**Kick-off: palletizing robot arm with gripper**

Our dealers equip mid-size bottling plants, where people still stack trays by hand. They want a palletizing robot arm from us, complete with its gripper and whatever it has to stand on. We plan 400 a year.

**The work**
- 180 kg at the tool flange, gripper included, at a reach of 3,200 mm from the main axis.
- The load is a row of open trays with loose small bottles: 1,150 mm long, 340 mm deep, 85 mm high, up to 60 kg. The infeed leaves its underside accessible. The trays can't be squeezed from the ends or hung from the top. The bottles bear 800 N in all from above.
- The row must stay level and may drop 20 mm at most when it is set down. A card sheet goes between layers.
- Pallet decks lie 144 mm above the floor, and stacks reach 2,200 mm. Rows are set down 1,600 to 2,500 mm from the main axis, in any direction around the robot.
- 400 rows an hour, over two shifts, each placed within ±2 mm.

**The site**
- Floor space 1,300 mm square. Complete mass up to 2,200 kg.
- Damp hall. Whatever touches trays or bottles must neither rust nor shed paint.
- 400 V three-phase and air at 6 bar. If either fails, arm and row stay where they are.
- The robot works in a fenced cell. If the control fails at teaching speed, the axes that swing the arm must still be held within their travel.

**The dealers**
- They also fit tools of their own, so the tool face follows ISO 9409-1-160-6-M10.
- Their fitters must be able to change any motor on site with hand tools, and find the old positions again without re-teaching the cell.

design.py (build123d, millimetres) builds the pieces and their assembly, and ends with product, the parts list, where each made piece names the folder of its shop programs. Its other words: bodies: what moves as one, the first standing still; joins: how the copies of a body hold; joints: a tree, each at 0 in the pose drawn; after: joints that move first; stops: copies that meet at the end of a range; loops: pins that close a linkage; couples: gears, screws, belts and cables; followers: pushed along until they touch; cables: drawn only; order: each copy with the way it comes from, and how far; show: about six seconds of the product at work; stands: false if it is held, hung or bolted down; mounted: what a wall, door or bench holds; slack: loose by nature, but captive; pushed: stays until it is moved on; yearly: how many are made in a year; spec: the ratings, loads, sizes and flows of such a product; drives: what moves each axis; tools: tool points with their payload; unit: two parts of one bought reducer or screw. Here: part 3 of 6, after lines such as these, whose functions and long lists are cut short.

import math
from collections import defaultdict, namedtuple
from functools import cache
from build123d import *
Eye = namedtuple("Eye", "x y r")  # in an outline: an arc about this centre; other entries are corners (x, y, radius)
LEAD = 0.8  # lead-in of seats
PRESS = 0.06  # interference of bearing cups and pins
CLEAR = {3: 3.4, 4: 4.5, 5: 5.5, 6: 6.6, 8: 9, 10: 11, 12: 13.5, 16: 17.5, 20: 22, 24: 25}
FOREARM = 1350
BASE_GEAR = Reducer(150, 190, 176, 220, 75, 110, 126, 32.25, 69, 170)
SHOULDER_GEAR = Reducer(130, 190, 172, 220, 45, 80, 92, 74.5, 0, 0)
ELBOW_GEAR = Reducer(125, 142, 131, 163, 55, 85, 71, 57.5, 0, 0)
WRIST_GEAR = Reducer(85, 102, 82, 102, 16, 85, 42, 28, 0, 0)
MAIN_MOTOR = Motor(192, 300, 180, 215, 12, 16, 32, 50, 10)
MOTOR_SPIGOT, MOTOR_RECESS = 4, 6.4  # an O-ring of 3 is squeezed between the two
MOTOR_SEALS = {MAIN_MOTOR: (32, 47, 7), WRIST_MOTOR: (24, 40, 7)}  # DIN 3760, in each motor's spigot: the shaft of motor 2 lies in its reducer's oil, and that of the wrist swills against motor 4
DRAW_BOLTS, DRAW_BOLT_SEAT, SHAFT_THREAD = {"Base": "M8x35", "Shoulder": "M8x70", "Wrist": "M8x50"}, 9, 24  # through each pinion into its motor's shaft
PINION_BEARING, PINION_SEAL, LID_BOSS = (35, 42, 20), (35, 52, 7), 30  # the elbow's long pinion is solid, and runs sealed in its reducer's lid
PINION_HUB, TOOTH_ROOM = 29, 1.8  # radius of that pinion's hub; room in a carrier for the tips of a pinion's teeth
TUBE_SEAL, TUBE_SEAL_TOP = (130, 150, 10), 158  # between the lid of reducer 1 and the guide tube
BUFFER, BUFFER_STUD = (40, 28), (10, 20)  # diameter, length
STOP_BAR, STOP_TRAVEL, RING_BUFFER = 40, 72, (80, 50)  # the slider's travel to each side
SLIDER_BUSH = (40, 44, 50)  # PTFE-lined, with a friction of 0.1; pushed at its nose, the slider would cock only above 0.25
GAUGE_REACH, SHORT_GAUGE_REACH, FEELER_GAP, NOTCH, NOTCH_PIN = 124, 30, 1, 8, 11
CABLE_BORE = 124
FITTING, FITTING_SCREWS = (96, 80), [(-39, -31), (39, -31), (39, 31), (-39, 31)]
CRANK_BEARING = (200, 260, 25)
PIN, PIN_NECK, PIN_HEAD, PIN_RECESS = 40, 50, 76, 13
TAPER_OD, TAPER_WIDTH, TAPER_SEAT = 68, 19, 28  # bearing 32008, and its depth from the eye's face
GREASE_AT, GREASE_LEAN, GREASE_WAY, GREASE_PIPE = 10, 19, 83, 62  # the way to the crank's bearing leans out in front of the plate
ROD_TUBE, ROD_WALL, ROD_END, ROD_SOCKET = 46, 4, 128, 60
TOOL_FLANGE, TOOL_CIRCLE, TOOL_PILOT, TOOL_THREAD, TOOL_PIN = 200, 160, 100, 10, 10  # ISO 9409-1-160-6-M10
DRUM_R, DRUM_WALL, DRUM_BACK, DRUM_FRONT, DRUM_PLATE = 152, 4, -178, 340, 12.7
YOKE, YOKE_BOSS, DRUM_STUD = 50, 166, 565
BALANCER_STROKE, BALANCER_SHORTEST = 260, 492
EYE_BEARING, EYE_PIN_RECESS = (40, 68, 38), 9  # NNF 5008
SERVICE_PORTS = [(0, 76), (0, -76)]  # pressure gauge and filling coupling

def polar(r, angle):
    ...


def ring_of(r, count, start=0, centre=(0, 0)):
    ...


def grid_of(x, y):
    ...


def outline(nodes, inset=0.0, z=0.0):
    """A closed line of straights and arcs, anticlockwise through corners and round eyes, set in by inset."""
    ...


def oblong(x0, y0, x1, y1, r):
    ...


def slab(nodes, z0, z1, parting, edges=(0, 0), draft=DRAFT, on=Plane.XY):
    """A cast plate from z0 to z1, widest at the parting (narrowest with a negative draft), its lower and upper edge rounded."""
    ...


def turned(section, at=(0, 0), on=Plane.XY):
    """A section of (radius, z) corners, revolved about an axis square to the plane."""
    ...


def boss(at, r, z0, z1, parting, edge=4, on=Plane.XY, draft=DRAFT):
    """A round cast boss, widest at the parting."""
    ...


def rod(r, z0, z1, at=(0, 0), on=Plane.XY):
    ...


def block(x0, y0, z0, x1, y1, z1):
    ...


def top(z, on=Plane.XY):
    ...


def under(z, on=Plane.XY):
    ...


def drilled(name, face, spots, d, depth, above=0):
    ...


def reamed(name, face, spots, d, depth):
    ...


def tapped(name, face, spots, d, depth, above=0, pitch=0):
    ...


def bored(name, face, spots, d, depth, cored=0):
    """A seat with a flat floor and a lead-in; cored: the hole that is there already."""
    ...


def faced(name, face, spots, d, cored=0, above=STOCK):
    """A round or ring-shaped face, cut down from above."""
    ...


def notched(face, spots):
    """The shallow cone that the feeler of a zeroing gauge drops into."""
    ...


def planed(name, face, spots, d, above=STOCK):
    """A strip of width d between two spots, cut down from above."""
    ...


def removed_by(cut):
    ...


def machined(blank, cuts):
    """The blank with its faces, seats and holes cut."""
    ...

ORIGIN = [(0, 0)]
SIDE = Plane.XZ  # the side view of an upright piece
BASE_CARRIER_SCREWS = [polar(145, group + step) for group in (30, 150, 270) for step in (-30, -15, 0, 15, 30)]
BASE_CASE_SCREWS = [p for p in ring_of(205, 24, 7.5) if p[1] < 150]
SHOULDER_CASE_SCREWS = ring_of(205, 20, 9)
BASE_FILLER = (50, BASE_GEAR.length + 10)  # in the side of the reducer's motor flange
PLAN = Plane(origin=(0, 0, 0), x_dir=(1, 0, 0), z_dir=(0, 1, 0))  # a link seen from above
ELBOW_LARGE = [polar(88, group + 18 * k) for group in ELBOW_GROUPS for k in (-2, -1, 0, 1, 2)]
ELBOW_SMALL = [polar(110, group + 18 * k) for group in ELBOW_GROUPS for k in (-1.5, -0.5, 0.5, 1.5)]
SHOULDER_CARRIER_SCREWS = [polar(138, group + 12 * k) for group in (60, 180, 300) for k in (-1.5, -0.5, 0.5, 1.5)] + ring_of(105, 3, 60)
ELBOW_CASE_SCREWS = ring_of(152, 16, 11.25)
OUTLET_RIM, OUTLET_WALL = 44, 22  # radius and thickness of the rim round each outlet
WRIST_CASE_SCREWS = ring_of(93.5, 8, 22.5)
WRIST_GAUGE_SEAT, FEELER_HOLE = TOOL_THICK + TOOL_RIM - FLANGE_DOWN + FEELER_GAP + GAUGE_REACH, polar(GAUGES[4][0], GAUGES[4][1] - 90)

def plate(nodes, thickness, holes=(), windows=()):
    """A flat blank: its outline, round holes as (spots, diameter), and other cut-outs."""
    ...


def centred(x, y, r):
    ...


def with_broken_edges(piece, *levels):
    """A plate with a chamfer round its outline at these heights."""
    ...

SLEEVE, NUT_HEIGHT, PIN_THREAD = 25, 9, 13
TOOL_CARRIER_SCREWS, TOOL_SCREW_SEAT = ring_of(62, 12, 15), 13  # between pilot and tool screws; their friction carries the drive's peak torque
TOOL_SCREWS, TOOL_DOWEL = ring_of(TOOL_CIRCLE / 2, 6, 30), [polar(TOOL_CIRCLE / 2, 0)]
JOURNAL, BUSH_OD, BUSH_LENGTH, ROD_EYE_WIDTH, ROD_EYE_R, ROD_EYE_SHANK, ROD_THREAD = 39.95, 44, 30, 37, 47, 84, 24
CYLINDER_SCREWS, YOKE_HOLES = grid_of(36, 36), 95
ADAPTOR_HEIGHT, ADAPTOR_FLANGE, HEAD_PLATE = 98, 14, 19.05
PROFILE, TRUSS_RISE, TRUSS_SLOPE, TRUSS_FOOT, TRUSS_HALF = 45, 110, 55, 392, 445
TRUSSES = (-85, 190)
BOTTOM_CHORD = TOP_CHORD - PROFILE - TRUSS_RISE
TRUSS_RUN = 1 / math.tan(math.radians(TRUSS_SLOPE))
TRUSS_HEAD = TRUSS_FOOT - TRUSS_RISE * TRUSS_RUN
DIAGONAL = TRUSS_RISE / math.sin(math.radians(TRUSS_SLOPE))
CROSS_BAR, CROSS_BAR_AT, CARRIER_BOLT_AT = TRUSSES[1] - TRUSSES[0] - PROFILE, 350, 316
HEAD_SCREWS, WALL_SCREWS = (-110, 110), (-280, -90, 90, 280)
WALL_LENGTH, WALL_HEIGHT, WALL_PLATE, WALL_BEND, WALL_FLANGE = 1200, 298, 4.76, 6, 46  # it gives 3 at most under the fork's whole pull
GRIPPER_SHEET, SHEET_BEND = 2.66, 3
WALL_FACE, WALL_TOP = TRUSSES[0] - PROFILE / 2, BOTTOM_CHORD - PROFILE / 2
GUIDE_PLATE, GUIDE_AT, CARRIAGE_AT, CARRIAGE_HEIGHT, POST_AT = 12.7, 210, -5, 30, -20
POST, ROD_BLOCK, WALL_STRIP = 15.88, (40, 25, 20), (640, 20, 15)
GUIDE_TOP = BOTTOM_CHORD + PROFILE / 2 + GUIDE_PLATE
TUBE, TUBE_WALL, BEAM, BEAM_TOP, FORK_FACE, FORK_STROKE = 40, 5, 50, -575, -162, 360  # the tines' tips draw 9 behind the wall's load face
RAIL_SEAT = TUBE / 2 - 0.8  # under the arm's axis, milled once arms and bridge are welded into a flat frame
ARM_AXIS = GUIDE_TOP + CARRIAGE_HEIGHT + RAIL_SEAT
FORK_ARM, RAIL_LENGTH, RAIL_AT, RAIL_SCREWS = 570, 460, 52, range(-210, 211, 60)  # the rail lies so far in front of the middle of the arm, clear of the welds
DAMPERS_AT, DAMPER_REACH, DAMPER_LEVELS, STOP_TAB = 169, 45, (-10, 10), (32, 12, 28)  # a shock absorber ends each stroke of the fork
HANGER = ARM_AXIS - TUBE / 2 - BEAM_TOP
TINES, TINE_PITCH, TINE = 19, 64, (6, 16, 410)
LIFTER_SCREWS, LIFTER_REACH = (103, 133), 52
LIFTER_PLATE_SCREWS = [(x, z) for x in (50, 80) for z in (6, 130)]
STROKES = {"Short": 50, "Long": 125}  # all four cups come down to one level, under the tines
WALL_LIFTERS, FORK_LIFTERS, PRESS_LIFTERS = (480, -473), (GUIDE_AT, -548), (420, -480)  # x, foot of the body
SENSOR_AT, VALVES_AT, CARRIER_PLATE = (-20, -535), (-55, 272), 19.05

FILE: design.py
PRESS_BODY, PRESS_STROKE, PRESS_SLIDE = (93, 42, 88), 50, 10  # a guided cylinder of 25 bore, and how far its slide plate lies under it
PRESS_BODY_SCREWS, PRESS_SLIDE_SCREWS = [(x, 44 + z) for x, z in grid_of(17, 24)], (-15, 15)
SUPPLY_HOSE, SUPPLY_CLAMP, SUPPLY_AXIS, HEAD_EDGE = 26, (122, VALVES_AT[1]), 24, 4  # the hose slides over the head plate's rounded edge, and is clamped before the valves
ADAPTOR_SCREWS, ADAPTOR_DOWEL, SENSOR_SCREWS = ring_of(80, 6), [polar(80, 15)], ring_of(32, 2, 30)
PROFILE_CORE = 10  # from the middle to the floor of a slot, where screw heads bear

ADAPTOR = [(26, -ADAPTOR_HEIGHT - 5), (49, -ADAPTOR_HEIGHT - 5), (49.92, -ADAPTOR_HEIGHT - 4), (49.92, -ADAPTOR_HEIGHT), (99, -ADAPTOR_HEIGHT), (100, 1 - ADAPTOR_HEIGHT), (100, ADAPTOR_FLANGE - ADAPTOR_HEIGHT),
           (50, ADAPTOR_FLANGE - ADAPTOR_HEIGHT), (50, -ADAPTOR_FLANGE), (100, -ADAPTOR_FLANGE), (100, -1), (99, 0), (49.92, 0), (49.92, 4), (49, 5), (26, 5), (25, 4), (25, -ADAPTOR_HEIGHT - 4)]
ADAPTOR_CUTS = [
    drilled("tool screws", top(0), TOOL_SCREWS, CLEAR[TOOL_THREAD] + 0.2, ADAPTOR_FLANGE + 1),
    reamed("dowel hole", top(0), TOOL_DOWEL, TOOL_PIN, ADAPTOR_FLANGE + 1),
    drilled("plate screws", under(-ADAPTOR_HEIGHT), ADAPTOR_SCREWS, CLEAR[10], ADAPTOR_FLANGE + 1),
    reamed("plate dowel", under(-ADAPTOR_HEIGHT), ADAPTOR_DOWEL, 12, ADAPTOR_FLANGE + 1),
    drilled("driver holes", under(-ADAPTOR_HEIGHT), TOOL_SCREWS, CLEAR[12], ADAPTOR_FLANGE + 1),
]
HEAD_PLATE_CUTS = [
    bored("adaptor pilot", top(HEAD_PLATE), ORIGIN, TOOL_PILOT, 6, cored=90),
    tapped("adaptor screws", top(HEAD_PLATE), ADAPTOR_SCREWS, 10, HEAD_PLATE + 3),
    reamed("dowel hole", top(HEAD_PLATE), ADAPTOR_DOWEL, 12, 14),
    tapped("truss screws", top(HEAD_PLATE), [(x, y) for y in TRUSSES for x in HEAD_SCREWS], 8, HEAD_PLATE + 3),
    tapped("valve screws", top(HEAD_PLATE), ring_of(75, 2, 0, VALVES_AT), 6, HEAD_PLATE + 3),
    tapped("clamp screws", top(HEAD_PLATE), ring_of(22, 2, 90, SUPPLY_CLAMP), 6, HEAD_PLATE + 3),
]


def make_adaptor():
    return machined(turned(ADAPTOR), ADAPTOR_CUTS)


def head_plate_blank():
    return plate([(-130, -112), (130, -112), (148, -94), (148, 330, 8), (-148, 330, 8), (-148, -94)], HEAD_PLATE, [(ORIGIN, 92)])


def make_head_plate():
    with BuildPart() as head:
        add(head_plate_blank())
        fillet(head.faces().sort_by(Axis.Z)[-1].outer_wire().edges(), HEAD_EDGE)
    return machined(head.part, HEAD_PLATE_CUTS)


def slot_profile():
    """45 x 45 with four 10 slots and a core hole for M8."""
    half = PROFILE / 2
    with BuildSketch() as section:
        RectangleRounded(PROFILE, PROFILE, 3)
        Circle(3.4, mode=Mode.SUBTRACT)
        with PolarLocations(0, 4):
            Polygon((10, -5), (14, -10), (half - 4, -10), (half - 4, -5), (half + 1, -5), (half + 1, 5), (half - 4, 5), (half - 4, 10), (14, 10), (10, 5), align=None, mode=Mode.SUBTRACT)
        with GridLocations(33, 33, 2, 2):
            Rectangle(6, 6, mode=Mode.SUBTRACT)
    return section.sketch


def profile_bar(length, mitres=(0, 0)):
    """Along X about its middle; a mitre leans that end toward +X at the top."""
    (a, b), h = (math.tan(math.radians(m)) * PROFILE for m in mitres), length / 2
    with BuildPart() as bar:
        extrude(Plane.YZ * slot_profile(), h + PROFILE, both=True)
        add(slab([(-h - a, -PROFILE), (h - b, -PROFILE), (h + b, PROFILE), (-h + a, PROFILE)], -PROFILE, PROFILE, -PROFILE, draft=0, on=SIDE), mode=Mode.INTERSECT)
    return bar.part


def mitre_screw_cuts(x, side):
    """Counterbored holes through a chord, in line with the diagonals' cores."""
    faces = [Plane(Pos(end * x, 0, -side * PROFILE / 2) * Rot(0, -end * (90 - TRUSS_SLOPE) + (side < 0) * 180, 0)) for end in (-1, 1)]
    return [cut for face in faces for cut in (faced("screw seat", top(36, face), ORIGIN, 15, above=26), drilled("mitre screw", top(36, face), ORIGIN, CLEAR[8], 42))]


def core_seat(name, face, x):
    return faced(name, face, [(-x, 0), (x, 0)], 15, above=PROFILE / 2 - PROFILE_CORE)


TOP_CHORD_LENGTH, MITRE = 2 * TRUSS_HEAD + PROFILE * (1 / math.sin(math.radians(TRUSS_SLOPE)) - TRUSS_RUN), 90 - TRUSS_SLOPE
TOP_CHORD_CUTS = [
    *mitre_screw_cuts(TRUSS_HEAD, 1),
    core_seat("plate screw seats", under(-PROFILE_CORE), HEAD_SCREWS[-1]),
    drilled("plate screws", under(-PROFILE / 2), [(x, 0) for x in HEAD_SCREWS], CLEAR[8], PROFILE),
]
BOTTOM_CHORD_CUTS = [
    *mitre_screw_cuts(TRUSS_FOOT, -1),
    core_seat("leg screw seats", under(-PROFILE_CORE), WALL_SCREWS[-1]),
    core_seat("cross screw seats", under(-PROFILE_CORE, SIDE), CROSS_BAR_AT),
    core_seat("carrier bolt seats", top(PROFILE_CORE, SIDE), CARRIER_BOLT_AT),
    drilled("wall screws", under(-PROFILE / 2), [(x, 0) for x in WALL_SCREWS], CLEAR[8], PROFILE),
    drilled("cross screws", top(PROFILE / 2, SIDE), [(end * x, 0) for end in (-1, 1) for x in (CROSS_BAR_AT, CARRIER_BOLT_AT)], CLEAR[8], PROFILE),
]


def core_threads(length):
    return [tapped("core thread", face, ORIGIN, 8, 30, above=4) for face in (top(length / 2, Plane.YZ), under(-length / 2, Plane.YZ))]


def make_top_chord():
    return machined(profile_bar(TOP_CHORD_LENGTH, (MITRE, -MITRE)), TOP_CHORD_CUTS)


def make_bottom_chord():
    return machined(profile_bar(2 * TRUSS_HALF), BOTTOM_CHORD_CUTS)


def make_diagonal():
    return machined(profile_bar(DIAGONAL, (-MITRE, -MITRE)), core_threads(DIAGONAL))


def make_cross_bar():
    return machined(profile_bar(CROSS_BAR), core_threads(CROSS_BAR))


CARRIAGE_SCREWS = [(end * GUIDE_AT + x, CARRIAGE_AT + y) for end in (-1, 1) for x, y in grid_of(16, 25)]
GUIDE_PLATE_CUTS = [
    tapped("wall screws", under(0), [(x, TRUSSES[0]) for x in WALL_SCREWS], 8, GUIDE_PLATE + 3),
    tapped("leg screws", under(0), [(x, TRUSSES[1]) for x in WALL_SCREWS[::3]], 8, GUIDE_PLATE + 3),
    drilled("carriage screws", under(0), CARRIAGE_SCREWS, CLEAR[5], GUIDE_PLATE + 1),
    drilled("post screws", under(0), [(-26, POST_AT), (26, POST_AT)], CLEAR[8], GUIDE_PLATE + 1),
    drilled("damper post screws", under(0), ring_of(10, 2, 0, (DAMPERS_AT, POST_AT)), CLEAR[8], GUIDE_PLATE + 1),
]


def guide_plate_blank():
    """Its legs reach the rear truss, so that the fork's load twists neither chord."""
    back = TRUSSES[1] + PROFILE / 2
    return plate([(-300, WALL_FACE, 5), (300, WALL_FACE, 5), (300, back, 5), (180, back, 5), (180, 10, 20), (-180, 10, 20), (-180, back, 5), (-300, back, 5)], GUIDE_PLATE)


def make_guide_plate():
    return with_broken_edges(machined(guide_plate_blank(), GUIDE_PLATE_CUTS), 0, GUIDE_PLATE)


CYLINDER_POST_CUTS = [
    planed("foot", under(0, PLAN), [(-40, -POST / 2), (40, -POST / 2)], 30, above=1),
    tapped("post screws", under(0, PLAN), [(-26, -POST / 2), (26, -POST / 2)], 8, 20),
]


def cylinder_post_blank():
    return plate([(-40, -1), (40, -1), (40, 80, 12), (-40, 80, 12)], POST, [([(0, ARM_AXIS - GUIDE_TOP)], 30.6)])


def make_cylinder_post():
    return machined(cylinder_post_blank(), CYLINDER_POST_CUTS)


DAMPER_POST_CUTS = [
    planed("foot", under(0, PLAN), [(-18, -POST / 2), (18, -POST / 2)], 30, above=1),
    tapped("post screws", under(0, PLAN), ring_of(10, 2, 0, (0, -POST / 2)), 8, 20),
    tapped("damper threads", top(POST), [(0, ARM_AXIS - GUIDE_TOP + z) for z in DAMPER_LEVELS], 14, POST + 3, pitch=1.5),
]


def damper_post_blank():
    return plate([(-18, -1), (18, -1), (18, 76, 8), (-18, 76, 8)], POST)


def make_damper_post():
    return machined(damper_post_blank(), DAMPER_POST_CUTS)


WALL_CUTS = [
    drilled("cylinder screws", top(-WALL_FACE, SIDE), [(end * WALL_LIFTERS[0], WALL_LIFTERS[1] + z) for end in (-1, 1) for z in LIFTER_SCREWS], CLEAR[5], WALL_PLATE + 1),
    tapped("plate screws", top(-WALL_FACE, SIDE), [(end * WALL_LIFTERS[0] + x, WALL_LIFTERS[1] + z) for end in (-1, 1) for x, z in LIFTER_PLATE_SCREWS], 5, WALL_PLATE + 3),
    drilled("sensor screws", top(-WALL_FACE, SIDE), [(SENSOR_AT[0] + x, SENSOR_AT[1] + z) for x, z in SENSOR_SCREWS], CLEAR[5], WALL_PLATE + 1),
    drilled("sensor window", top(-WALL_FACE, SIDE), [SENSOR_AT], 20, WALL_PLATE + 1),
    drilled("wall screws", top(WALL_TOP), [(x, TRUSSES[0]) for x in WALL_SCREWS], CLEAR[8], WALL_PLATE + 1),
]


def make_wall():
    y, z, t = WALL_FACE, WALL_TOP, WALL_PLATE
    with BuildPart() as wall:
        section = [(y, z - WALL_HEIGHT), (y + t, z - WALL_HEIGHT), (y + t, z - t, WALL_BEND), (y + WALL_FLANGE, z - t), (y + WALL_FLANGE, z), (y, z, WALL_BEND + t)]
        extrude(Plane.YZ * Face(outline(section)), WALL_LENGTH / 2, both=True)
    return machined(wall.part, WALL_CUTS)


WALL_STRIP_CUTS = [drilled("wall screws", top(WALL_STRIP[2] / 2), [(x, 0) for x in WALL_SCREWS], CLEAR[8], WALL_STRIP[2] + 1)]


def flat_bar(*sizes):
    with BuildPart() as bar:
        Box(*sizes)
    return bar.part


def make_wall_strip():
    return machined(flat_bar(*WALL_STRIP), WALL_STRIP_CUTS)


def make_side_plate():
    nodes = [(0, 0), (240, 0, 6), (240, 28, 6), (30, 28, 10), (30, 92, 10), (370, 92, 6), (370, 122, 6), (200, 122, 20), (30, 280, 6), (0, 280)]
    return plate(nodes, GRIPPER_SHEET, windows=[[(30, 122, 8), (158, 122, 6), (30, 240, 6)]])


def make_lifter_plate():
    return plate(oblong(-25, -6, 92, 144, 5), GRIPPER_SHEET, [(LIFTER_PLATE_SCREWS + [(0, z) for z in LIFTER_SCREWS], CLEAR[5])])


# The lowered press plate shuts the row in: its lip hangs before the tines' tips, and the wall and the side plates close the other sides
PRESS_PLATE, PRESS_LIP, LIP_FACE = (1160, 245, 28), 40, FORK_FACE + TINE[2] + 8  # length, width, rear flange
PRESS_MIDDLE, CARRIER_FACE = LIP_FACE + GRIPPER_SHEET - PRESS_PLATE[1] / 2, TRUSSES[1] + PROFILE / 2
PRESS_WINDOWS, PRESS_PAD, PADS_AT = [oblong(x - 105, -70, x + 105, 70, 20) for x in (-260, 0, 260)], (1140, 30, 6), 95
PRESS_SCREWS = [(end * PRESS_LIFTERS[0] + x, CARRIER_FACE - PRESS_BODY[1] / 2 - PRESS_MIDDLE) for end in (-1, 1) for x in PRESS_SLIDE_SCREWS]


def make_press_plate():
    (length, width, flange), t, bend = PRESS_PLATE, GRIPPER_SHEET, SHEET_BEND
    y = width / 2
    with BuildPart() as tray:
        section = [(-y, 0, bend + t), (y - t, 0, bend), (y - t, -PRESS_LIP), (y, -PRESS_LIP), (y, t, bend + t), (t - y, t, bend), (t - y, flange), (-y, flange)]
        extrude(Plane.YZ * Face(outline(section)), length / 2, both=True)
        with BuildSketch():
            add([Face(outline(window)) for window in PRESS_WINDOWS])
            with Locations(*PRESS_SCREWS):
                Circle(CLEAR[8] / 2)
        extrude(amount=t, mode=Mode.SUBTRACT)
    return tray.part


CARRIER_CUTS = [
    drilled("cylinder screws", top(CARRIER_PLATE), [(PRESS_LIFTERS[0] + x, PRESS_LIFTERS[1] + z) for x, z in PRESS_BODY_SCREWS], CLEAR[6], CARRIER_PLATE + 1),
    drilled("chord screws", top(CARRIER_PLATE), [(x, BOTTOM_CHORD) for x in (CROSS_BAR_AT, CARRIER_BOLT_AT)], CLEAR[8], CARRIER_PLATE + 1),
]


def lifter_carrier_blank():
    x, foot, z = PRESS_LIFTERS[0], PRESS_LIFTERS[1] + 6, BOTTOM_CHORD
    nodes = [(x - 28, foot, 5), (x + 28, foot, 5), (x + 28, z + 75, 5), (x - 28, z + 75, 5), (x - 28, z + 22, 8), (CARRIER_BOLT_AT - 18, z + 22, 5), (CARRIER_BOLT_AT - 18, z - 22, 5), (x - 28, z - 22, 20)]
    return plate(nodes, CARRIER_PLATE)


def make_lifter_carrier():
    return machined(lifter_carrier_blank(), CARRIER_CUTS)


def square_tube(size, wall, length):
    with BuildPart() as tube:
        with BuildSketch(Plane.YZ):
            RectangleRounded(size, size, wall + 1)
            RectangleRounded(size - 2 * wall, size - 2 * wall, 1, mode=Mode.SUBTRACT)
        extrude(amount=length / 2, both=True)
    return tube.part


FORK_ARM_CUTS = [planed("rail seat", under(-RAIL_SEAT), [(RAIL_AT - RAIL_LENGTH / 2, 0), (FORK_ARM / 2, 0)], 38, above=TUBE / 2 - RAIL_SEAT),
                 tapped("rail screws", under(-RAIL_SEAT), [(RAIL_AT + x, 0) for x in RAIL_SCREWS], 5, TUBE_WALL + 3)]
HANGER_CUTS = [tapped("cylinder screws", top(TUBE / 2, SIDE), [(FORK_LIFTERS[1] + z - BEAM_TOP - HANGER / 2, 0) for z in LIFTER_SCREWS], 5, TUBE_WALL + 3)]
FORK_BRIDGE, BEAM_WALL = 2 * GUIDE_AT - TUBE, 4
ROD_BLOCK_CUTS = [tapped("piston rod", top(ROD_BLOCK[2] / 2), ORIGIN, 10, ROD_BLOCK[2] + 3, pitch=1.25)]


def make_fork_arm():
    return machined(square_tube(TUBE, TUBE_WALL, FORK_ARM), FORK_ARM_CUTS)


def make_fork_hanger():
    return machined(square_tube(TUBE, TUBE_WALL, HANGER), HANGER_CUTS)


def make_fork_bridge():
    return square_tube(TUBE, TUBE_WALL, FORK_BRIDGE)


def make_rod_block():
    return machined(flat_bar(*ROD_BLOCK), ROD_BLOCK_CUTS)


def make_stop_tab():
    return flat_bar(*STOP_TAB)


def make_fork_beam():
    return square_tube(BEAM, BEAM_WALL, WALL_LENGTH)


def make_tine():
    return flat_bar(TINE[0], TINE[2], TINE[1])


# Servomotors, bought: the flange's face is z = 0 and the shaft points to -z

def motor_body(motor, z0, z1):
    """The square body, its corners cut back so that a straight driver reaches the flange screws."""
    with BuildPart() as body:
        with BuildSketch(Plane.XY.offset(z0)):
            Rectangle(motor.square, motor.square)
            with PolarLocations(motor.bolt_circle / 2 + 28, 4, 45):
                Rectangle(56 + 2 * motor.bolt, 100, mode=Mode.SUBTRACT)
        extrude(amount=z1 - z0)
    return body.part


def motor_sockets(motor):
    """Mouths of the power and the resolver socket."""
    return [(x * motor.square, 0, motor.length + 22) for x in (0.25, -0.1)]


def motor_bearings(motor):
    return MOTOR_SEALS[motor][2] - MOTOR_SPIGOT + 1, round(0.72 * motor.length) - 16


def motor_housing(motor):
    front, back = motor_bearings(motor)
    end, room, seat = back + 16, 0.44 * motor.square, motor.shaft + 4
    with BuildPart() as housing:
        with BuildSketch():
            RectangleRounded(motor.square, motor.square, 0.14 * motor.square)
            Circle(motor.bolt_circle / 2 + 1.3 * motor.bolt, mode=Mode.INTERSECT)
            with PolarLocations(motor.bolt_circle / 2, 4, 45):
                Circle(CLEAR[motor.bolt] / 2, mode=Mode.SUBTRACT)
        extrude(amount=motor.flange)
        add([rod(motor.pilot / 2, -MOTOR_SPIGOT, 0), motor_body(motor, motor.flange, end)])
        add([rod(motor.shaft / 2 + 2, -MOTOR_SPIGOT, front), rod(seat, front, end), rod(room, 20, end - 18)], mode=Mode.SUBTRACT)
        add(rod(MOTOR_SEALS[motor][1] / 2, -MOTOR_SPIGOT, MOTOR_SEALS[motor][2] - MOTOR_SPIGOT), mode=Mode.SUBTRACT)
    return housing.part


def motor_seal(motor):
    bore, od, width = MOTOR_SEALS[motor]
    return lip_seal(bore / 2 - 0.2, od / 2, width)


def motor_stator(motor):
    r0, r1, end = 0.26 * motor.square, 0.44 * motor.square, motor_bearings(motor)[1] - 6
    return machined(turned([(r0 + 3, 24, 4), (r1 - 5, 24, 4), (r1 - 5, 42), (r1, 42), (r1, end - 18), (r1 - 5, end - 18), (r1 - 5, end, 4), (r0 + 3, end, 4), (r0 + 3, end - 18), (r0, end - 18), (r0, 42), (r0 + 3, 42)]), [])


def motor_rotor(motor):
    r, magnets, (front, back) = motor.shaft / 2, 0.26 * motor.square - 1, motor_bearings(motor)
    with BuildPart() as rotor:
        add(turned([(0, -motor.shaft_length), (r - 1, -motor.shaft_length), (r, 1 - motor.shaft_length), (r, front + 16), (r + 4, front + 16), (r + 4, 42), (magnets, 42), (magnets, back - 24), (r + 4, back - 24), (r + 4, back), (r, back),
                    (r, 0.86 * motor.length), (8, 0.86 * motor.length), (8, motor.length - 10), (0, motor.length - 10)]))
        add(block(0, -motor.key / 2, 3 - motor.shaft_length, r + 3, motor.key / 2, -8))  # parallel key
        add(rod(4, -motor.shaft_length, SHAFT_THREAD - motor.shaft_length), mode=Mode.SUBTRACT)
    return rotor.part


def motor_bearing(motor):
    return machined(turned(oblong(motor.shaft / 2 + 0.02, 0, motor.shaft + 4, 16, 1)), [])


def motor_brake(motor):
    r0, r1, z, h = motor.shaft / 2 + 0.1, 0.38 * motor.square, motor_bearings(motor)[1] + 16, 0.13 * motor.length
    return machined(turned([(r0, z), (r1, z), (r1, z + 5), (r1 - 12, z + 5), (r1 - 12, z + 10), (r1, z + 10), (r1, z + h, 2), (r0, z + h)]), [])


def motor_resolver(motor):
    return machined(turned([(8.3, motor.length - 26), (26, motor.length - 26), (26, motor.length - 4), (8.3, motor.length - 4)]), [])


def motor_cover(motor):
    start = motor_bearings(motor)[1] + 16
    with BuildPart() as cover:
        add(motor_body(motor, start, motor.length))
        chamfer(cover.edges().group_by(Axis.Z)[-1] + cover.edges().group_by(Axis.Z)[0], 1)
        add(rod(0.44 * motor.square, start, motor.length - 4), mode=Mode.SUBTRACT)
        for x, y, z in motor_sockets(motor):
            add(rod(14, motor.length, z, (x, y)))
            add(rod(9, z - 8, z, (x, y)), mode=Mode.SUBTRACT)
    return cover.part


# Two-stage cycloidal reducers, bought: the output face is z = 0 and the motor sits toward +z; gears are drawn as their pitch circles

def levels(gear):
    """Ends of the output disc, the two cycloid discs, the carrier's back and the planets."""
    return [round(share * gear.length) for share in (0.27, 0.28, 0.43, 0.58, 0.72, 0.74, 0.84)]


def carrier_posts(gear, play=0):
    r0, r1 = 0.52 * gear.bore - play, 0.87 * gear.bore + play
    with BuildSketch() as posts:
        with PolarLocations(0, 3, 60):
            Polygon((-2 * play, 0), polar(2 * r1, -26 - play), polar(2 * r1, 26 + play), align=None)
        Circle(r1, mode=Mode.INTERSECT)
        Circle(r0, mode=Mode.SUBTRACT)
    return posts.sketch


def oil_ports(gear):
    """A lying reducer has both ports in the rim of its flange. An upright one drains just over its seal, and is filled from above its gears: that of the wrist through the motor flange."""
    if gear in (SHOULDER_GEAR, ELBOW_GEAR):
        return [Rot(0, 0, a) * Pos(gear.flange - 2, 0, (gear.flange_from + gear.flange_to) / 2) * Rot(0, 90, 0) for a in (0, 90)]
    drain, filler = Pos(0, gear.case - 2, 15), Pos(BASE_FILLER[0], gear.offset + 94, BASE_FILLER[1])
    return [port * Rot(-90, 0, 0) for port in ([drain, filler] if gear is BASE_GEAR else [drain])]


def reducer_case(gear):
    end, discs, back = gear.length, levels(gear)[0], levels(gear)[3]
    with BuildPart() as case:
        add([rod(gear.case, 5, end), rod(gear.flange, gear.flange_from, gear.flange_to)])
        chamfer(case.edges().group_by(Axis.Z)[-1] + case.edges().group_by(Axis.Z)[0], 1)
        add(rod(gear.bore, 0, end - 8 * (gear in (BASE_GEAR, ELBOW_GEAR))), mode=Mode.SUBTRACT)
        add([rod(0.04 * gear.bore, discs, back, spot) for spot in ring_of(gear.bore, 40, 4.5)])  # rollers
        if gear is BASE_GEAR:
            seat = end + MAIN_MOTOR.shaft_length + 5
            add(slab(oblong(-96, gear.offset - 96, 96, gear.offset + 96, 27), end - 8, seat, seat, draft=0))  # motor flange
            add(rod(TUBE_SEAL[1] / 2 + 9, end, TUBE_SEAL_TOP))
            add([rod(gear.hollow, 0, end), rod(15, end - 26, end, (0, gear.offset)), rod(MAIN_MOTOR.pilot / 2, end, seat, (0, gear.offset))], mode=Mode.SUBTRACT)
            add([rod(TUBE_SEAL[1] / 2, TUBE_SEAL_TOP - TUBE_SEAL[2], seat), rod(8, end - 9, end, (-50, 140))], mode=Mode.SUBTRACT)  # seal seat, and oil way through the lid
            add([rod(6, seat - 24, seat, spot) for spot in ring_of(MAIN_MOTOR.bolt_circle / 2, 4, 45, (0, gear.offset))], mode=Mode.SUBTRACT)
            add([rod(CLEAR[12] / 2, gear.flange_from, gear.flange_to, spot) for spot in BASE_CASE_SCREWS], mode=Mode.SUBTRACT)
        elif gear is SHOULDER_GEAR:
            add([rod(6, gear.flange_to - 25, gear.flange_to, spot) for spot in SHOULDER_CASE_SCREWS], mode=Mode.SUBTRACT)
            add(turned([(gear.case - 2.4, 98), (gear.case + 1, 98), (gear.case + 1, 102), (gear.case - 2.4, 102)]), mode=Mode.SUBTRACT)  # O-ring groove
        elif gear is ELBOW_GEAR:
            mouth = end + LID_BOSS
            add(rod(PINION_SEAL[1] / 2 + 7, end, mouth))
            add([rod(CLEAR[12] / 2, gear.flange_from, gear.flange_to, spot) for spot in ELBOW_CASE_SCREWS], mode=Mode.SUBTRACT)
            add([rod(PINION_BEARING[0] / 2 + 1.5, 0, end), rod((PINION_BEARING[1] - PRESS) / 2, end, mouth), *removed_by(bored("seal seat", top(mouth), ORIGIN, *PINION_SEAL[1:]))], mode=Mode.SUBTRACT)
        else:
            add([rod(r, 0, z, spot) for spot in WRIST_CASE_SCREWS for r, z in ((CLEAR[8] / 2, end), (7, gear.flange_from))], mode=Mode.SUBTRACT)
            with Locations((0, 0, end)), PolarLocations(gear.case, 16):
                Box(6, 24, 8, mode=Mode.SUBTRACT)  # notches round the rim
            add([rod(CLEAR[8] / 2, 0, end, FEELER_HOLE), turned(oblong(gear.case - 0.6, 25, gear.case + 1, 26.5, 0.3))], mode=Mode.SUBTRACT)
        for port in oil_ports(gear):
            add([port * rod(5, -10, 0), port * rod(8, 0, 3), port * rod(2.5, gear.bore - gear.flange, 0)], mode=Mode.SUBTRACT)
    return case.part


def carrier_threads(gear):
    """Tapped holes in the output face, as (spots, thread, depth)."""
    return {BASE_GEAR: [(BASE_CARRIER_SCREWS, 16, 30)], SHOULDER_GEAR: [], ELBOW_GEAR: [(flipped(ELBOW_LARGE), 16, 27), (flipped(ELBOW_SMALL), 12, 24)], WRIST_GEAR: [(TOOL_CARRIER_SCREWS, 10, 16)]}[gear]


def flipped(spots):
    return [(x, -y) for x, y in spots]


def reducer_carrier(gear):
    front, _, _, back, end, *_ = levels(gear)
    with BuildPart() as carrier:
        add([rod(gear.bore - 10.02, 0, front), rod(gear.bore - 10.02, back, end)])
        chamfer(carrier.edges().group_by(Axis.Z)[0], 0.5)
        extrude(Plane.XY.offset(front) * carrier_posts(gear), back - front)
        if gear.hollow:
            add(rod(74.98, -5, 0))
        add(rod(gear.hollow, -5, end) if gear.hollow else rod(gear.crank_circle - gear.planet + TOOTH_ROOM, back, end), mode=Mode.SUBTRACT)
        add([rod(0.09 * gear.bore, front - 4, end, spot) for spot in ring_of(gear.crank_circle, 3)], mode=Mode.SUBTRACT)
        for spots, d, depth in carrier_threads(gear) or [(SHOULDER_CARRIER_SCREWS, CLEAR[16], end)]:
            add([rod(d / 2, 0, depth, spot) for spot in spots], mode=Mode.SUBTRACT)
    return carrier.part


def reducer_disc(gear):
    _, start, second, *_ = levels(gear)
    root, tip, step = 0.92 * gear.bore, 0.955 * gear.bore, 360 / 39
    with BuildPart() as disc:
        with BuildSketch():
            add(Face(Wire([Edge.make_three_point_arc(polar(root, k * step), polar(tip, (k + 0.5) * step), polar(root, (k + 1) * step)) for k in range(39)])))  # lobes drawn clear of the rollers
            add(carrier_posts(gear, 2), mode=Mode.SUBTRACT)
            Circle(max(gear.hollow + 5, 12), mode=Mode.SUBTRACT)
            with PolarLocations(gear.crank_circle, 3):
                Circle(0.14 * gear.bore, mode=Mode.SUBTRACT)
        extrude(amount=second - start - 1)
    return disc.part


def reducer_crank(gear):
    front, _, _, back, _, start, end = levels(gear)
    with BuildPart() as crank:
        add([rod(0.09 * gear.bore, front - 4, start), rod(0.14 * gear.bore, front, back), rod(gear.planet, start, end)])
    return crank.part


def reducer_bearing(gear):
    return machined(turned(oblong(gear.bore - 10, 0, gear.bore, round(0.12 * gear.length), 1)), [])


def lip_seal(r0, r1, width):
    return machined(turned([(r0 + 2, 0), (r1, 0), (r1, width), (r1 - 2, width), (r1 - 2, 2), (r0 + 3.5, 2), (r0 + 3, width - 1), (r0 + 1.5, width - 1), (r0, width - 2.5)]), [])


def reducer_seal(gear):
    return lip_seal(gear.bore - 10.2, gear.bore, 7)


def pinion_end(gear):
    return levels(gear)[6] + 1 if gear.hollow else levels(gear)[3]


def keyway(drive):
    motor = drive.motor
    return block(0, -motor.key / 2, drive.reach - motor.shaft_length, motor.shaft / 2 + 3.3, motor.key / 2, drive.reach)


def reducer_input(drive):
    """The pinion, with a keyed hub for the motor's shaft; a draw bolt holds the hub's floor against the shaft's end."""
    gear, motor, reach = drive.gear, drive.motor, drive.reach
    r, hub, end, bore = (13.5 if gear.hollow else gear.crank_circle - gear.planet) - 0.05, reach - motor.shaft_length, pinion_end(gear), motor.shaft / 2 + 0.01
    with BuildPart() as shaft:
        add(turned([(CLEAR[8] / 2, end), (r - 1, end), (r, end + 1), (r, hub - 4), (bore + 8, hub - 4), (bore + 8, reach - 6), (bore + LEAD, reach - 6), (bore, reach - 6 - LEAD), (bore, hub), (CLEAR[8] / 2, hub)]))
        add([rod(7, end, end + DRAW_BOLT_SEAT), keyway(drive)], mode=Mode.SUBTRACT)
    return shaft.part


def hub_screws(drive):
    """Where the tips of two set screws bear on the motor's shaft."""
    return [Rot(0, 0, angle) * Pos(drive.motor.shaft / 2, 0, drive.reach - 28) * Rot(0, 90, 0) for angle in (120, 240)]


def long_input(drive):
    """A solid pinion. Its teeth pass through seal and needle bearing, and a cone leads the ground journal in; the keyed hub is blind, and stays dry."""
    gear, motor, reach = drive.gear, drive.motor, drive.reach
    r, hub, end, bore = gear.crank_circle - gear.planet - 0.05, reach - motor.shaft_length, pinion_end(gear), motor.shaft / 2 + 0.01
    journal, start, finish = PINION_BEARING[0] / 2 - 0.01, gear.length - 3, gear.length + LID_BOSS + 5
    with BuildPart() as shaft:
        add(turned([(0, end), (r - 1, end), (r, end + 1), (r, start - 11), (journal, start), (journal, finish), (r, finish + 11), (r, hub - 10, 4), (PINION_HUB, hub - 10), (PINION_HUB, reach - 6),
                    (bore + LEAD, reach - 6), (bore, reach - 6 - LEAD), (bore, hub), (0, hub)]))
        add([keyway(drive), *[seat * rod(4, -1, PINION_HUB) for seat in hub_screws(drive)]], mode=Mode.SUBTRACT)
    return shaft.part


def make_centre_gear():
    gear = BASE_GEAR
    *_, back, start, end = levels(gear)
    small, large = gear.crank_circle - gear.planet, gear.offset - 13.5
    return machined(turned([(gear.hollow, back), (small, back), (small, end + 1), (large, end + 1), (large, gear.length - 9), (gear.hollow, gear.length - 9)]), [])


# Bearings and seals

def make_taper_outer_ring():
    return machined(turned([(28.2, 0), (TAPER_OD / 2, 0, 1), (TAPER_OD / 2, 14.5), (31.8, 14.5)]), [])


def make_taper_inner_ring():
    """With its rollers and cage, as one cone."""
    return machined(turned([(PIN / 2, 0), (23, 0), (23, 2.8), (28.52, 1.5), (31.75, 14.5), (26.5, 16), (26.5, TAPER_WIDTH), (PIN / 2, TAPER_WIDTH, 1)]), [])


ROLLER_CIRCLE, SEAL_RECESS = sum(CRANK_BEARING[:2]) / 4, (113, 118.5, 3)  # of the crank's bearing: inner and outer radius, depth


def crossed_roller_ring(outer):
    (bore, od, width), (r0, r1, deep) = CRANK_BEARING, SEAL_RECESS
    p, h, c = ROLLER_CIRCLE + 0.05 * outer, 7, width / 2
    race = [(p, deep), (p, c - h), (p + h, c), (p, c + h), (p, width - deep)]
    if outer:
        return machined(turned([(r1, deep), (r1, 0), (od / 2, 0, 1), (od / 2, width, 1), (r1, width), (r1, width - deep), *race[::-1]]), [])
    return machined(turned([(bore / 2, 0, 1), (r0, 0), (r0, deep), *race, (r0, width - deep), (r0, width), (bore / 2, width, 1)]), [])


def crossed_roller_seal():
    """It sits in the outer ring, and its lip runs on the inner."""
    r0, r1, deep = SEAL_RECESS
    return machined(turned([(r0 - 0.4, 0.4), (r1, 0.4), (r1, deep), (r1 - 2.5, deep), (r0 - 0.4, 1.2)]), [])


def make_pinion_bearing():
    """Cup and needles as one ring."""
    bore, od, width = PINION_BEARING
    return machined(turned(oblong(bore / 2 + 0.01, 0, od / 2, width, 0.8)), [])


def make_lock_nut():
    with BuildPart() as nut:
        add(turned([(PIN / 2, 0), (25, 0), (29, 2), (29, NUT_HEIGHT), (PIN / 2, NUT_HEIGHT)]))
        with PolarLocations(29, 4):
            Box(5, 6, 3 * NUT_HEIGHT, mode=Mode.SUBTRACT)
    return nut.part


def make_bush():
    return machined(turned(oblong(20, 0, BUSH_OD / 2, BUSH_LENGTH, 0.5)), [])


def make_tie_rod_tube():
    return plate(ROD_TUBE, FOREARM - 2 * (ROD_END - ROD_SOCKET), [(ORIGIN, ROD_TUBE - 2 * ROD_WALL)])


def o_ring(bore, cord):
    with BuildPart() as ring:
        Torus((bore + cord) / 2, cord / 2)
    return ring.part


# Hydropneumatic cylinder of the counterbalance, bought

ACCUMULATORS, MANIFOLD, PISTON_START, PISTON = [(0, -94), (0, 94)], 300, 37, 28

def make_balancer_barrel():
    start, end = YOKE / 2, PISTON_START + PISTON + BALANCER_STROKE
    with BuildPart() as barrel:
        add([rod(24.98, start - 4, start), slab(centred(100, 100, 10), start, start + 20, start, draft=0), rod(40, start, DRUM_FRONT - 2), rod(30, start, DRUM_FRONT + DRUM_PLATE + 10)])
        add(slab([Eye(*spot, 22) for spot in ACCUMULATORS], MANIFOLD, MANIFOLD + 36, MANIFOLD, draft=0))
        add([rod(31.5, PISTON_START, end), rod(18.03, end, 400)], mode=Mode.SUBTRACT)
        add([rod(6, start, start + 20, spot) for spot in CYLINDER_SCREWS] + [rod(9, MANIFOLD, MANIFOLD + 22, spot) for spot in ACCUMULATORS], mode=Mode.SUBTRACT)
        add(rod(4, -94, 94, (0, MANIFOLD + 17), SIDE), mode=Mode.SUBTRACT)  # oil way from the rod side to both accumulators
        add([rod(r, MANIFOLD + z, MANIFOLD + 36, spot) for spot in SERVICE_PORTS for r, z in ((7, 24), (2, 17))], mode=Mode.SUBTRACT)
    return barrel.part


def make_balancer_rod():
    """z = 0 is the middle of the rod eye."""
    back, shoulder = PISTON_START - BALANCER_SHORTEST, -ROD_EYE_SHANK
    return machined(turned([(0, back), (31.45, back), (31.45, back + PISTON), (18, back + PISTON), (18, shoulder), (12, shoulder), (12, shoulder + ROD_THREAD - 1), (11, shoulder + ROD_THREAD), (0, shoulder + ROD_THREAD)]), [])


def make_accumulator():
    return machined(turned([(0, -190), (48, -190, 40), (48, -14, 30), (15, -14), (15, 0), (9, 0), (9, 12), (4, 12), (4, -20), (42, -20, 26), (42, -184, 36), (0, -184)]), [])


def make_pressure_gauge():
    with BuildPart() as gauge:
        add([panel_fitting(14, 17, 12, 0), turned([(0, 10), (20, 10, 2), (20, 32), (18, 32), (18, 30), (0, 30)])])
    return gauge.part


BELLOWS, BELLOWS_CUFF, BELLOWS_FOLDS, CUFF_RADII = 59, 9, 7, (33, 21)


def make_bellows():
    """Its folds are 350 long when laid flat; the rod draws them from 25 to 243."""
    step, (rear, front) = (BELLOWS - 2 * BELLOWS_CUFF - 2) / (2 * BELLOWS_FOLDS), CUFF_RADII
    folds = [((27, 52)[k % 2], BELLOWS_CUFF + 1 + step * k) for k in range(1, 2 * BELLOWS_FOLDS + 1)]
    outside = [(30, 0), (rear, 0), (rear, BELLOWS_CUFF), *folds, (front, BELLOWS - BELLOWS_CUFF + 1), (front, BELLOWS), (18, BELLOWS), (18, BELLOWS - BELLOWS_CUFF)]
    return machined(turned([*outside, *[(r - 7, z) for r, z in folds[::-1]], (30, BELLOWS_CUFF + 1)]), [])


def ear_clamp(r, bite=0.2):
    with BuildPart() as clamp:
        add([rod(r + 0.6, 0, 7), block(-4, -r - 4, 0, 4, 0, 7)])
        add(rod(r - bite, 0, 7), mode=Mode.SUBTRACT)
    return clamp.part


def eye_bearing_ring(outer):
    """The outer ring is drawn with its two rows of rollers and its seals."""
    bore, od, width = EYE_BEARING
    return machined(turned(oblong(25.42, 0.5 - width / 2, od / 2, width / 2 - 0.5, 0.6) if outer else oblong(bore / 2, -width / 2, 25.4, width / 2, 0.6)), [])


def make_grease_pipe():
    return machined(turned([(2, -10), (5, -10), (5, 4), (7, 4), (7, GREASE_PIPE, 1), (5, GREASE_PIPE), (5, GREASE_PIPE - 8), (2, GREASE_PIPE - 8)]), [])


def make_grease_nipple():
    with BuildPart() as nipple:
        add([hexagon(10, 11, 3, 5.5), turned([(0, 3), (2.4, 3), (2.4, 6), (3.25, 7.5), (2, 10), (0, 10)])])
    return nipple.part


# Harness fittings

HOSE, CLAMP_AXIS, TWIN_AXES, TWIN_EARS, SPOUT = 50, 34, (33, 86), 88, (86, 13)


def make_hose_clamp():
    with BuildPart() as clamp:
        add(turned(oblong(HOSE / 2 - 2, -17, 33, 17, 2), (0, CLAMP_AXIS), Plane.YZ))
        add([slab([Eye(0, -36, 12), Eye(0, 36, 12)], 0, 14, 0, (0, 2), 0), slab(centred(20, 24, 3), 62, 72, 62, (0, 2), 0)])
        add([rod(HOSE / 2 + 1, -20, 20, (0, CLAMP_AXIS), Plane.YZ), *[rod(CLEAR[6] / 2, 0, 14, spot) for spot in ring_of(39, 2, 90)]], mode=Mode.SUBTRACT)
    return clamp.part


def make_end_clamp():
    """With the sleeve that the hose ends in."""
    with BuildPart() as clamp:
        add([make_hose_clamp(), turned([(HOSE / 2 + 1, 14), (32, 14), (32, 18), (33, 18), (33, 34, 2), (22, 34), (22, 31), (HOSE / 2 + 1, 31)], (0, CLAMP_AXIS), Plane.YZ)])
    return clamp.part


def make_twin_clamp():
    with BuildPart() as clamp:
        add(slab([(-61, 0, 3), (61, 0, 3), (61, TWIN_EARS, 3), (39, TWIN_EARS, 2.5), (39, 126, 32), (-39, 126, 32), (-39, TWIN_EARS, 2.5), (-61, TWIN_EARS, 3)], -17, 17, -17, (2, 2), 0, Plane.YZ))
        add([rod(HOSE / 2 + 1, -20, 20, (0, z), Plane.YZ) for z in TWIN_AXES] + [rod(CLEAR[8] / 2, 0, TWIN_EARS, spot) for spot in ring_of(50, 2, 90)], mode=Mode.SUBTRACT)
    return clamp.part


def make_hose_fitting():
    with BuildPart() as fitting:
        add([plate(centred(*FITTING, 9), 6, [(FITTING_SCREWS, CLEAR[6])]), boss((0, 0), 38, 0, 22, 0, 4)])
        add([rod(22, 0, 6), rod(HOSE / 2 + 3, 6, 30)], mode=Mode.SUBTRACT)
    return fitting.part


def make_branch_fitting():
    """With a spout, through which the forearm's earth lead leaves."""
    length, height = SPOUT
    with BuildPart() as fitting:
        add([make_hose_fitting(), turned([(0, 30), (10, 30), (10, 50), (14, 50, 1), (14, length, 2), (0, length)], (0, height), SIDE)])
        add(rod(LEADS["earth"][0] / 2, 20, length, (0, height), SIDE), mode=Mode.SUBTRACT)
    return fitting.part


def cable_bush(r, wall, leads, span=0):
    """A slit rubber bush for a round or oblong hole, with collar and barb; it grips its leads, given as (spot, diameter)."""
    with BuildPart() as bush:
        for grow, z0, z1 in ((3, -3, 0), (0.8, 0, wall), (1.6, wall, wall + 2)):
            with BuildSketch(Plane.XY.offset(z0)):
                if span:
                    SlotCenterToCenter(span, 2 * (r + grow))
                else:
                    Circle(r + grow)
            extrude(amount=z1 - z0)
        add([rod(d / 2, -3, wall + 2, spot) for spot, d in leads], mode=Mode.SUBTRACT)
    return bush.part


# Leads that rise through axis 1: diameter, and angle in the cable bore
LEADS = {"motor 1": (14, 75), "motor 2": (14, 30), "motor 3": (14, -150), "motor 4": (11, -60), "data": (7, 130), "valves": (10, -105), "air": (12, 170), "earth": (6, -15)}
LEAD_CIRCLE, RESOLVER_LEAD, LUG_TUBE = 32, 7, (12, 20)


def make_column_bush():
    return cable_bush(CABLE_BORE / 2, 8, [(polar(LEAD_CIRCLE, angle), d) for d, angle in LEADS.values()])


def make_hood_bush():
    return cable_bush(18, 18, [((6, 0), LEADS["valves"][0]), ((-6, 0), LEADS["air"][0])])


def make_box_bush():
    return cable_bush(10, BOX_WALL, [((9 * k, 0), RESOLVER_LEAD) for k in range(-2, 3)], 44)


def forearm_bush(motor):
    return cable_bush(20, OUTLET_WALL, [((9, 0), LEADS[motor][0]), ((-9, 0), RESOLVER_LEAD)])


def make_earth_lug():
    x, height = LUG_TUBE
    with BuildPart() as lug:
        add([plate([Eye(0, 0, 7), Eye(x, 0, 4.5)], 2, [(ORIGIN, 8.4)]), rod(3.4, 0, height, (x, 0))])
        add(rod(2.4, height - 9, height, (x, 0)), mode=Mode.SUBTRACT)
    return lug.part


def make_straight_lug():
    x, length = LUG_TUBE
    with BuildPart() as lug:
        add([plate([Eye(0, 0, 7), Eye(x, 0, 4.5)], 2, [(ORIGIN, 8.4)]), rod(3.4, x - 2, x + length - 6, (0, 4), Plane.YZ)])
        add(rod(2.4, x + 5, x + length, (0, 4), Plane.YZ), mode=Mode.SUBTRACT)
    return lug.part


def make_power_socket():
    with BuildPart() as socket:
        add([plate(centred(140, 43, 4), 4, [(grid_of(65, 16), CLEAR[4])]), slab(centred(118, 43, 5), 4, 28, 4, draft=0), block(-52, -16, -16, 52, 16, 0)])
        add(block(-53, -17, 10, 53, 17, 28), mode=Mode.SUBTRACT)
        with Locations((0, 0, 15)), GridLocations(12, 10, 8, 3):
            Cylinder(1.5, 10)
    return socket.part


def panel_fitting(thread, flats, height, bore):
    """A hexagon with a thread below and a round nose above."""
    with BuildPart() as fitting:
        with BuildSketch():
            RegularPolygon(flats / 2, 6, major_radius=False)
        extrude(amount=5)
        add([rod(thread / 2, -10, 0), boss((0, 0), flats / 2 - 1, 0, height, 0, 1)])
        if bore:
            Hole(bore / 2)
    return fitting.part


BOX, BOX_WALL, BOARD_SEAT, BOARD, BOARD_THICK = (124, 180, 50), 3, 10, (96, 110), 1.6
BOARD_SCREWS, LID_SCREWS, BOX_HOLE = grid_of(43, 50), grid_of(55, 83), (0, -74)
BOARD_PLUGS = [(14 * k, -32) for k in range(-2, 3)]  # the serial line, then resolvers 4 to 1


def make_air_coupling():
    """It hangs from its hose at z = 0, with a blanking plug in its mouth."""
    with BuildPart() as coupling:
        add(turned([(0, -130), (4, -130, 2), (4, -84), (10, -84, 1), (10, -50, 1), (8, -50), (8, 0), (6, 0), (6, -70), (0, -70)]))
        add([Pos(0, 0, z) * hexagon(12, 19, 12) for z in (-14, -42)])
    return coupling.part


def make_converter_box():
    width, length, height = BOX
    with BuildPart() as box:
        add(slab(centred(width, length, 7), 0, height, 0, draft=0))
        add(slab(centred(width - 2 * BOX_WALL, length - 2 * BOX_WALL, 4), BOX_WALL, height, height, draft=0), mode=Mode.SUBTRACT)
        add([rod(6, 0, height, spot) for spot in LID_SCREWS] + [rod(3.5, 0, BOARD_SEAT, spot) for spot in BOARD_SCREWS])
        add([rod(2, height - 12, height, spot) for spot in LID_SCREWS] + [rod(1.5, 2, BOARD_SEAT, spot) for spot in BOARD_SCREWS], mode=Mode.SUBTRACT)
        add([rod(CLEAR[5] / 2, 0, BOX_WALL, spot) for spot in grid_of(48, 70)] + [slab([Eye(x, BOX_HOLE[1], 10) for x in (-22, 22)], 0, BOX_WALL, 0, draft=0)], mode=Mode.SUBTRACT)
    return box.part


def make_converter_lid():
    return plate(centred(*BOX[:2], 7), BOX_WALL, [(LID_SCREWS, CLEAR[4])])


def make_converter_board():
    return plate(centred(*BOARD, 2), BOARD_THICK, [(BOARD_SCREWS, 3.2)])


def make_buffer():
    (d, height), (stud, length) = BUFFER, BUFFER_STUD
    return machined(turned([(0, -length), (stud / 2, -length), (stud / 2, 0), (d / 2, 0), (d / 2, height, 3), (0, height)]), [])


def make_slider_bush():
    """As it is once pressed in, with its running play."""
    bore, od, length = SLIDER_BUSH
    return machined(turned(oblong(bore / 2 + 0.04, 0, od / 2, length, 0.5)), [])


def make_ring_buffer():
    """It grips the bar."""
    return machined(turned(oblong(STOP_BAR / 2 - 0.5, 0, RING_BUFFER[0] / 2, RING_BUFFER[1], 2)), [])


def zeroing_gauge(reach):
    """Under its cap the probe is screwed on, which pushes the sprung feeler out of the sleeve."""
    with BuildPart() as gauge:
        add([panel_fitting(8, 13, 14, 0), turned([(0, -reach), (1.5, 1.5 - reach), (1.5, 4 - reach), (3.2, 4 - reach), (3.2, 0), (0, 0)])])
    return gauge.part


def make_notch_pin():
    with BuildPart() as pin:
        add(panel_fitting(8, 13, NOTCH_PIN, 0))
        add(removed_by(notched(top(NOTCH_PIN), ORIGIN)), mode=Mode.SUBTRACT)
    return pin.part


def make_trunnion_cap():
    return machined(turned([(19, -6), (BUSH_OD / 2 - 0.5, -6), (BUSH_OD / 2 + 0.45, -4), (BUSH_OD / 2 + 0.45, 0), (36, 0), (36, 4, 3), (0, 4), (0, 1), (19, 1)]), [])


# Pneumatics and guides of the gripper, bought

def make_lifter_body(kind):
    """A guided cylinder: its back lies on y = 0 and its foot on z = 0."""
    with BuildPart() as body:
        add(slab(oblong(-23, -30, 23, 0, 2), 0, 160, 0, draft=0))
        add([block(x - 2, -31, -1, x + 2, -27, 161) for x in (-11, 11)] + [block(x - 2, -17, -1, x + 2, -13, 161) for x in (-23, 23)], mode=Mode.SUBTRACT)  # sensor grooves
        add([block(9, -32, z - 12, 13, -27, z + 12) for z in (20, 20 + STROKES[kind])])  # end switches
        add([rod(3.03, 0, 160, (x, -15)) for x in (-15, 15)] + [rod(3.03, 0, 14, (0, -15)), rod(8, 14, 26 + STROKES[kind], (0, -15))], mode=Mode.SUBTRACT)
        r, depth = (2.5, 6.5) if kind == "Long" else (CLEAR[5] / 2, 30)  # tapped in the back, or bolted through
        add([rod(r, 0, depth, (0, z), SIDE) for z in LIFTER_SCREWS], mode=Mode.SUBTRACT)
    return body.part


def make_lifter_slide(kind):
    with BuildPart() as slide:
        add(slab([(-22, -3, 3), (-22, -28, 3), Eye(0, -LIFTER_REACH, 10), (22, -28, 3), (22, -3, 3)], -10, -1, -1, draft=0))
        add([rod(3, -1, 200, (x, -15)) for x in (-15, 15)] + [rod(3, -1, 14 + STROKES[kind], (0, -15)), rod(7.95, 14 + STROKES[kind], 26 + STROKES[kind], (0, -15))])
        add(rod(4, -10, 0, (0, -LIFTER_REACH)), mode=Mode.SUBTRACT)
    return slide.part


PRESS_AXIS, PRESS_RODS = (0, -PRESS_BODY[1] / 2), ring_of(32, 2, 0, (0, -PRESS_BODY[1] / 2))


def make_press_cylinder():
    """A guided cylinder with two rods of 16: its back lies on y = 0 and its foot on z = 0."""
    width, depth, height = PRESS_BODY
    with BuildPart() as body:
        add(slab(oblong(-width / 2, -depth, width / 2, 0, 2), 0, height, 0, draft=0))
        add([block(x - 2, -depth - 1, -1, x + 2, 3 - depth, height + 1) for x in (-11, 11)], mode=Mode.SUBTRACT)  # sensor grooves
        add([block(9, -depth - 2, z - 12, 13, 3 - depth, z + 12) for z in (20, 20 + PRESS_STROKE)])  # end switches
        add([rod(8.03, 0, height, spot) for spot in PRESS_RODS] + [rod(6.03, 0, 14, PRESS_AXIS), rod(12.5, 14, 26 + PRESS_STROKE, PRESS_AXIS)], mode=Mode.SUBTRACT)
        add([rod(3, 0, 13, spot, SIDE) for spot in PRESS_BODY_SCREWS], mode=Mode.SUBTRACT)
    return body.part


def make_press_slide():
    width, depth, height = PRESS_BODY
    with BuildPart() as slide:
        add(slab(oblong(1 - width / 2, 2 - depth, width / 2 - 1, -2, 3), -PRESS_SLIDE, -1, -1, draft=0))
        add([rod(8, -1, height + 20, spot) for spot in PRESS_RODS] + [rod(6, -1, 14 + PRESS_STROKE, PRESS_AXIS), rod(12.45, 14 + PRESS_STROKE, 26 + PRESS_STROKE, PRESS_AXIS)])
        add([rod(4, -PRESS_SLIDE, 0, (x, PRESS_AXIS[1])) for x in PRESS_SLIDE_SCREWS], mode=Mode.SUBTRACT)
    return slide.part


def make_cup_stem():
    return machined(turned([(2, -58), (5.5, -58), (5.5, -48), (9, -48), (9, -40), (5, -40), (5, -6), (9, -6), (9, 0), (4, 0), (4, 12), (3.2, 12), (3.2, 70), (2, 70)]), [])


def make_suction_cup():
    return machined(turned([(5.3, -64), (16, -68), (25, -78), (25, -76), (19, -64), (10, -58), (10, -48), (5.3, -48)]), [])


FORK_ROD = POST_AT + POST / 2 - FORK_FACE - TUBE - ROD_BLOCK[2]  # from the cylinder's shoulder to the rod block
COUPLER, PISTON_SPARE = 32, 5  # the piston stays clear of both end caps
FORK_THREAD, FORK_BARREL = (FORK_ROD - COUPLER - 12, FORK_ROD - COUPLER + 10), FORK_STROKE + 2 * PISTON_SPARE
FORK_SWITCHES = [-35 - PISTON_SPARE - out for out in (0, FORK_STROKE)]


def make_fork_cylinder():
    back = -48 - FORK_BARREL
    with BuildPart() as cylinder:
        add(turned([(0, back - 22), (19, back - 22), (19, back), (16.8, back), (16.8, -22), (19, -22), (19, 0), (15, 0), (15, 26), (6.03, 26), (6.03, -23), (16, -23), (16, back + 1), (0, back + 1)]))
        add([block(-3, 16.3, z - 11, 3, 24, z + 11) for z in FORK_SWITCHES])  # end switches
    return cylinder.part


def make_fork_piston():
    back, (start, end) = PISTON_SPARE - 47 - FORK_BARREL, FORK_THREAD
    return machined(turned([(0, back), (15.95, back), (15.95, back + 24), (6, back + 24), (6, start), (5, start), (5, end), (0, end)]), [])


def make_rod_coupler():
    with BuildPart() as coupler:
        add([hexagon(10, 17, 8, 15), boss((0, 0), 12, 6, COUPLER, 6, 1, draft=0)])
        add(rod(5, COUPLER - 13, COUPLER), mode=Mode.SUBTRACT)
    return coupler.part


def make_shock_absorber():
    """z = 0 is the face of its plunger, which is drawn pushed in"""
    return machined(turned([(0, -78), (6, -78), (7, -77), (7, -7), (4, -7), (4, 0, 1), (0, 0)]), [])


def rail_bar(length, play):
    w, waist, h = 10 + play, 7.3 + play, 17.5
    side = [(w, -play), (w, 8), (waist, 10), (waist, 12), (w, 14), (w, h + play)]
    return slab(side + [(-y, z) for y, z in side[::-1]], -length / 2, length / 2, length / 2, draft=0, on=Plane.YZ)


def make_rail():
    with BuildPart() as rail:
        add(rail_bar(RAIL_LENGTH, 0))
        with Locations(*[(x, 0, 17.5) for x in RAIL_SCREWS]):
            CounterBoreHole(3, 4.75, 8.5)
    return rail.part


def make_carriage():
    with BuildPart() as carriage:
        add([block(-32.6, -22, 4.6, 32.6, 22, CARRIAGE_HEIGHT), block(-46.1, -21, 4.6, 46.1, 21, CARRIAGE_HEIGHT - 1.5)])
        add([rail_bar(100, 0.05), *[rod(2.5, CARRIAGE_HEIGHT - 6, CARRIAGE_HEIGHT, spot) for spot in grid_of(25, 16)]], mode=Mode.SUBTRACT)
    return carriage.part


def profile_cap(mitre):
    """It lies on the end of a profile at x = 0, with a peg in the core hole."""
    lean = math.tan(math.radians(mitre)) * PROFILE
    with BuildPart() as cap:
        with BuildSketch(Plane.YZ):
            RectangleRounded(PROFILE, PROFILE, 3)
        extrude(amount=PROFILE, both=True)
        add(slab([(lean, -PROFILE), (lean + 3, -PROFILE), (3 - lean, PROFILE), (-lean, PROFILE)], -PROFILE, PROFILE, -PROFILE, draft=0, on=SIDE), mode=Mode.INTERSECT)
        add(rod(3.42, -10, 0.5, on=Plane.YZ))
    return cap.part


def make_tube_plug():
    inside = TUBE - 2 * TUBE_WALL + 0.04
    with BuildPart() as plug:
        add([slab(centred(TUBE, TUBE, TUBE_WALL + 1), 0, 3, 0, (0, 1.5), 0, Plane.YZ), slab(centred(inside, inside, 2), -12, 0, 0, (1, 0), 0, Plane.YZ)])
        add(slab(centred(inside - 5, inside - 5, 1), -13, 0, 0, draft=0, on=Plane.YZ), mode=Mode.SUBTRACT)
    return plug.part


def make_supply_clamp():
    """The hose runs along X."""
    with BuildPart() as clamp:
        add([turned(oblong(SUPPLY_HOSE / 2 - 2, -14, SUPPLY_HOSE / 2 + 4, 14, 2), (0, SUPPLY_AXIS), Plane.YZ), slab([Eye(0, -22, 10), Eye(0, 22, 10)], 0, 12, 0, (0, 2), 0)])
        add([rod(SUPPLY_HOSE / 2, -20, 20, (0, SUPPLY_AXIS), Plane.YZ), *[rod(CLEAR[6] / 2, 0, 12, spot) for spot in ring_of(22, 2, 90)]], mode=Mode.SUBTRACT)
    return clamp.part


def make_valve_terminal():
    with BuildPart() as valves:
        add(plate(centred(170, 90, 4), 12, [([(-75, 0), (75, 0)], CLEAR[6])]))
        with Locations((0, 0, 36)), GridLocations(19, 1, 7, 1):
            Box(18, 84, 48)
    return valves.part


def make_sensor():
    with BuildPart() as sensor:
        add([slab(centred(84, 56, 6), 0, 30, 0, (0, 3), 0), rod(7, -60, -40, (0, 15), Plane.YZ)])
        add([rod(8, 0, 1), *[rod(2.5, 0, 8, spot) for spot in SENSOR_SCREWS]], mode=Mode.SUBTRACT)  # lens and tapped holes
    return sensor.part


# Fasteners

HEADS = {3: (5.5, 2.5), 4: (7, 3), 5: (8.5, 4), 6: (10, 5), 8: (13, 6), 10: (16, 8), 12: (18, 10), 16: (24, 14), 20: (30, 17)}  # ISO 4762: head, key


def socket_screw(d, length, head, height, key, crown):
    with BuildPart() as screw:
        add(turned([(0, -length), (d / 2 - 0.6, -length), (d / 2, 0.6 - length), (d / 2, 0), (head / 2, 0), (head / 2, height - crown), (head / 2 - crown, height), (0, height)]))
        with BuildSketch(Plane.XY.offset(height)):
            RegularPolygon(key / 2, 6, major_radius=False)
        extrude(amount=-0.55 * height, mode=Mode.SUBTRACT)
    return screw.part
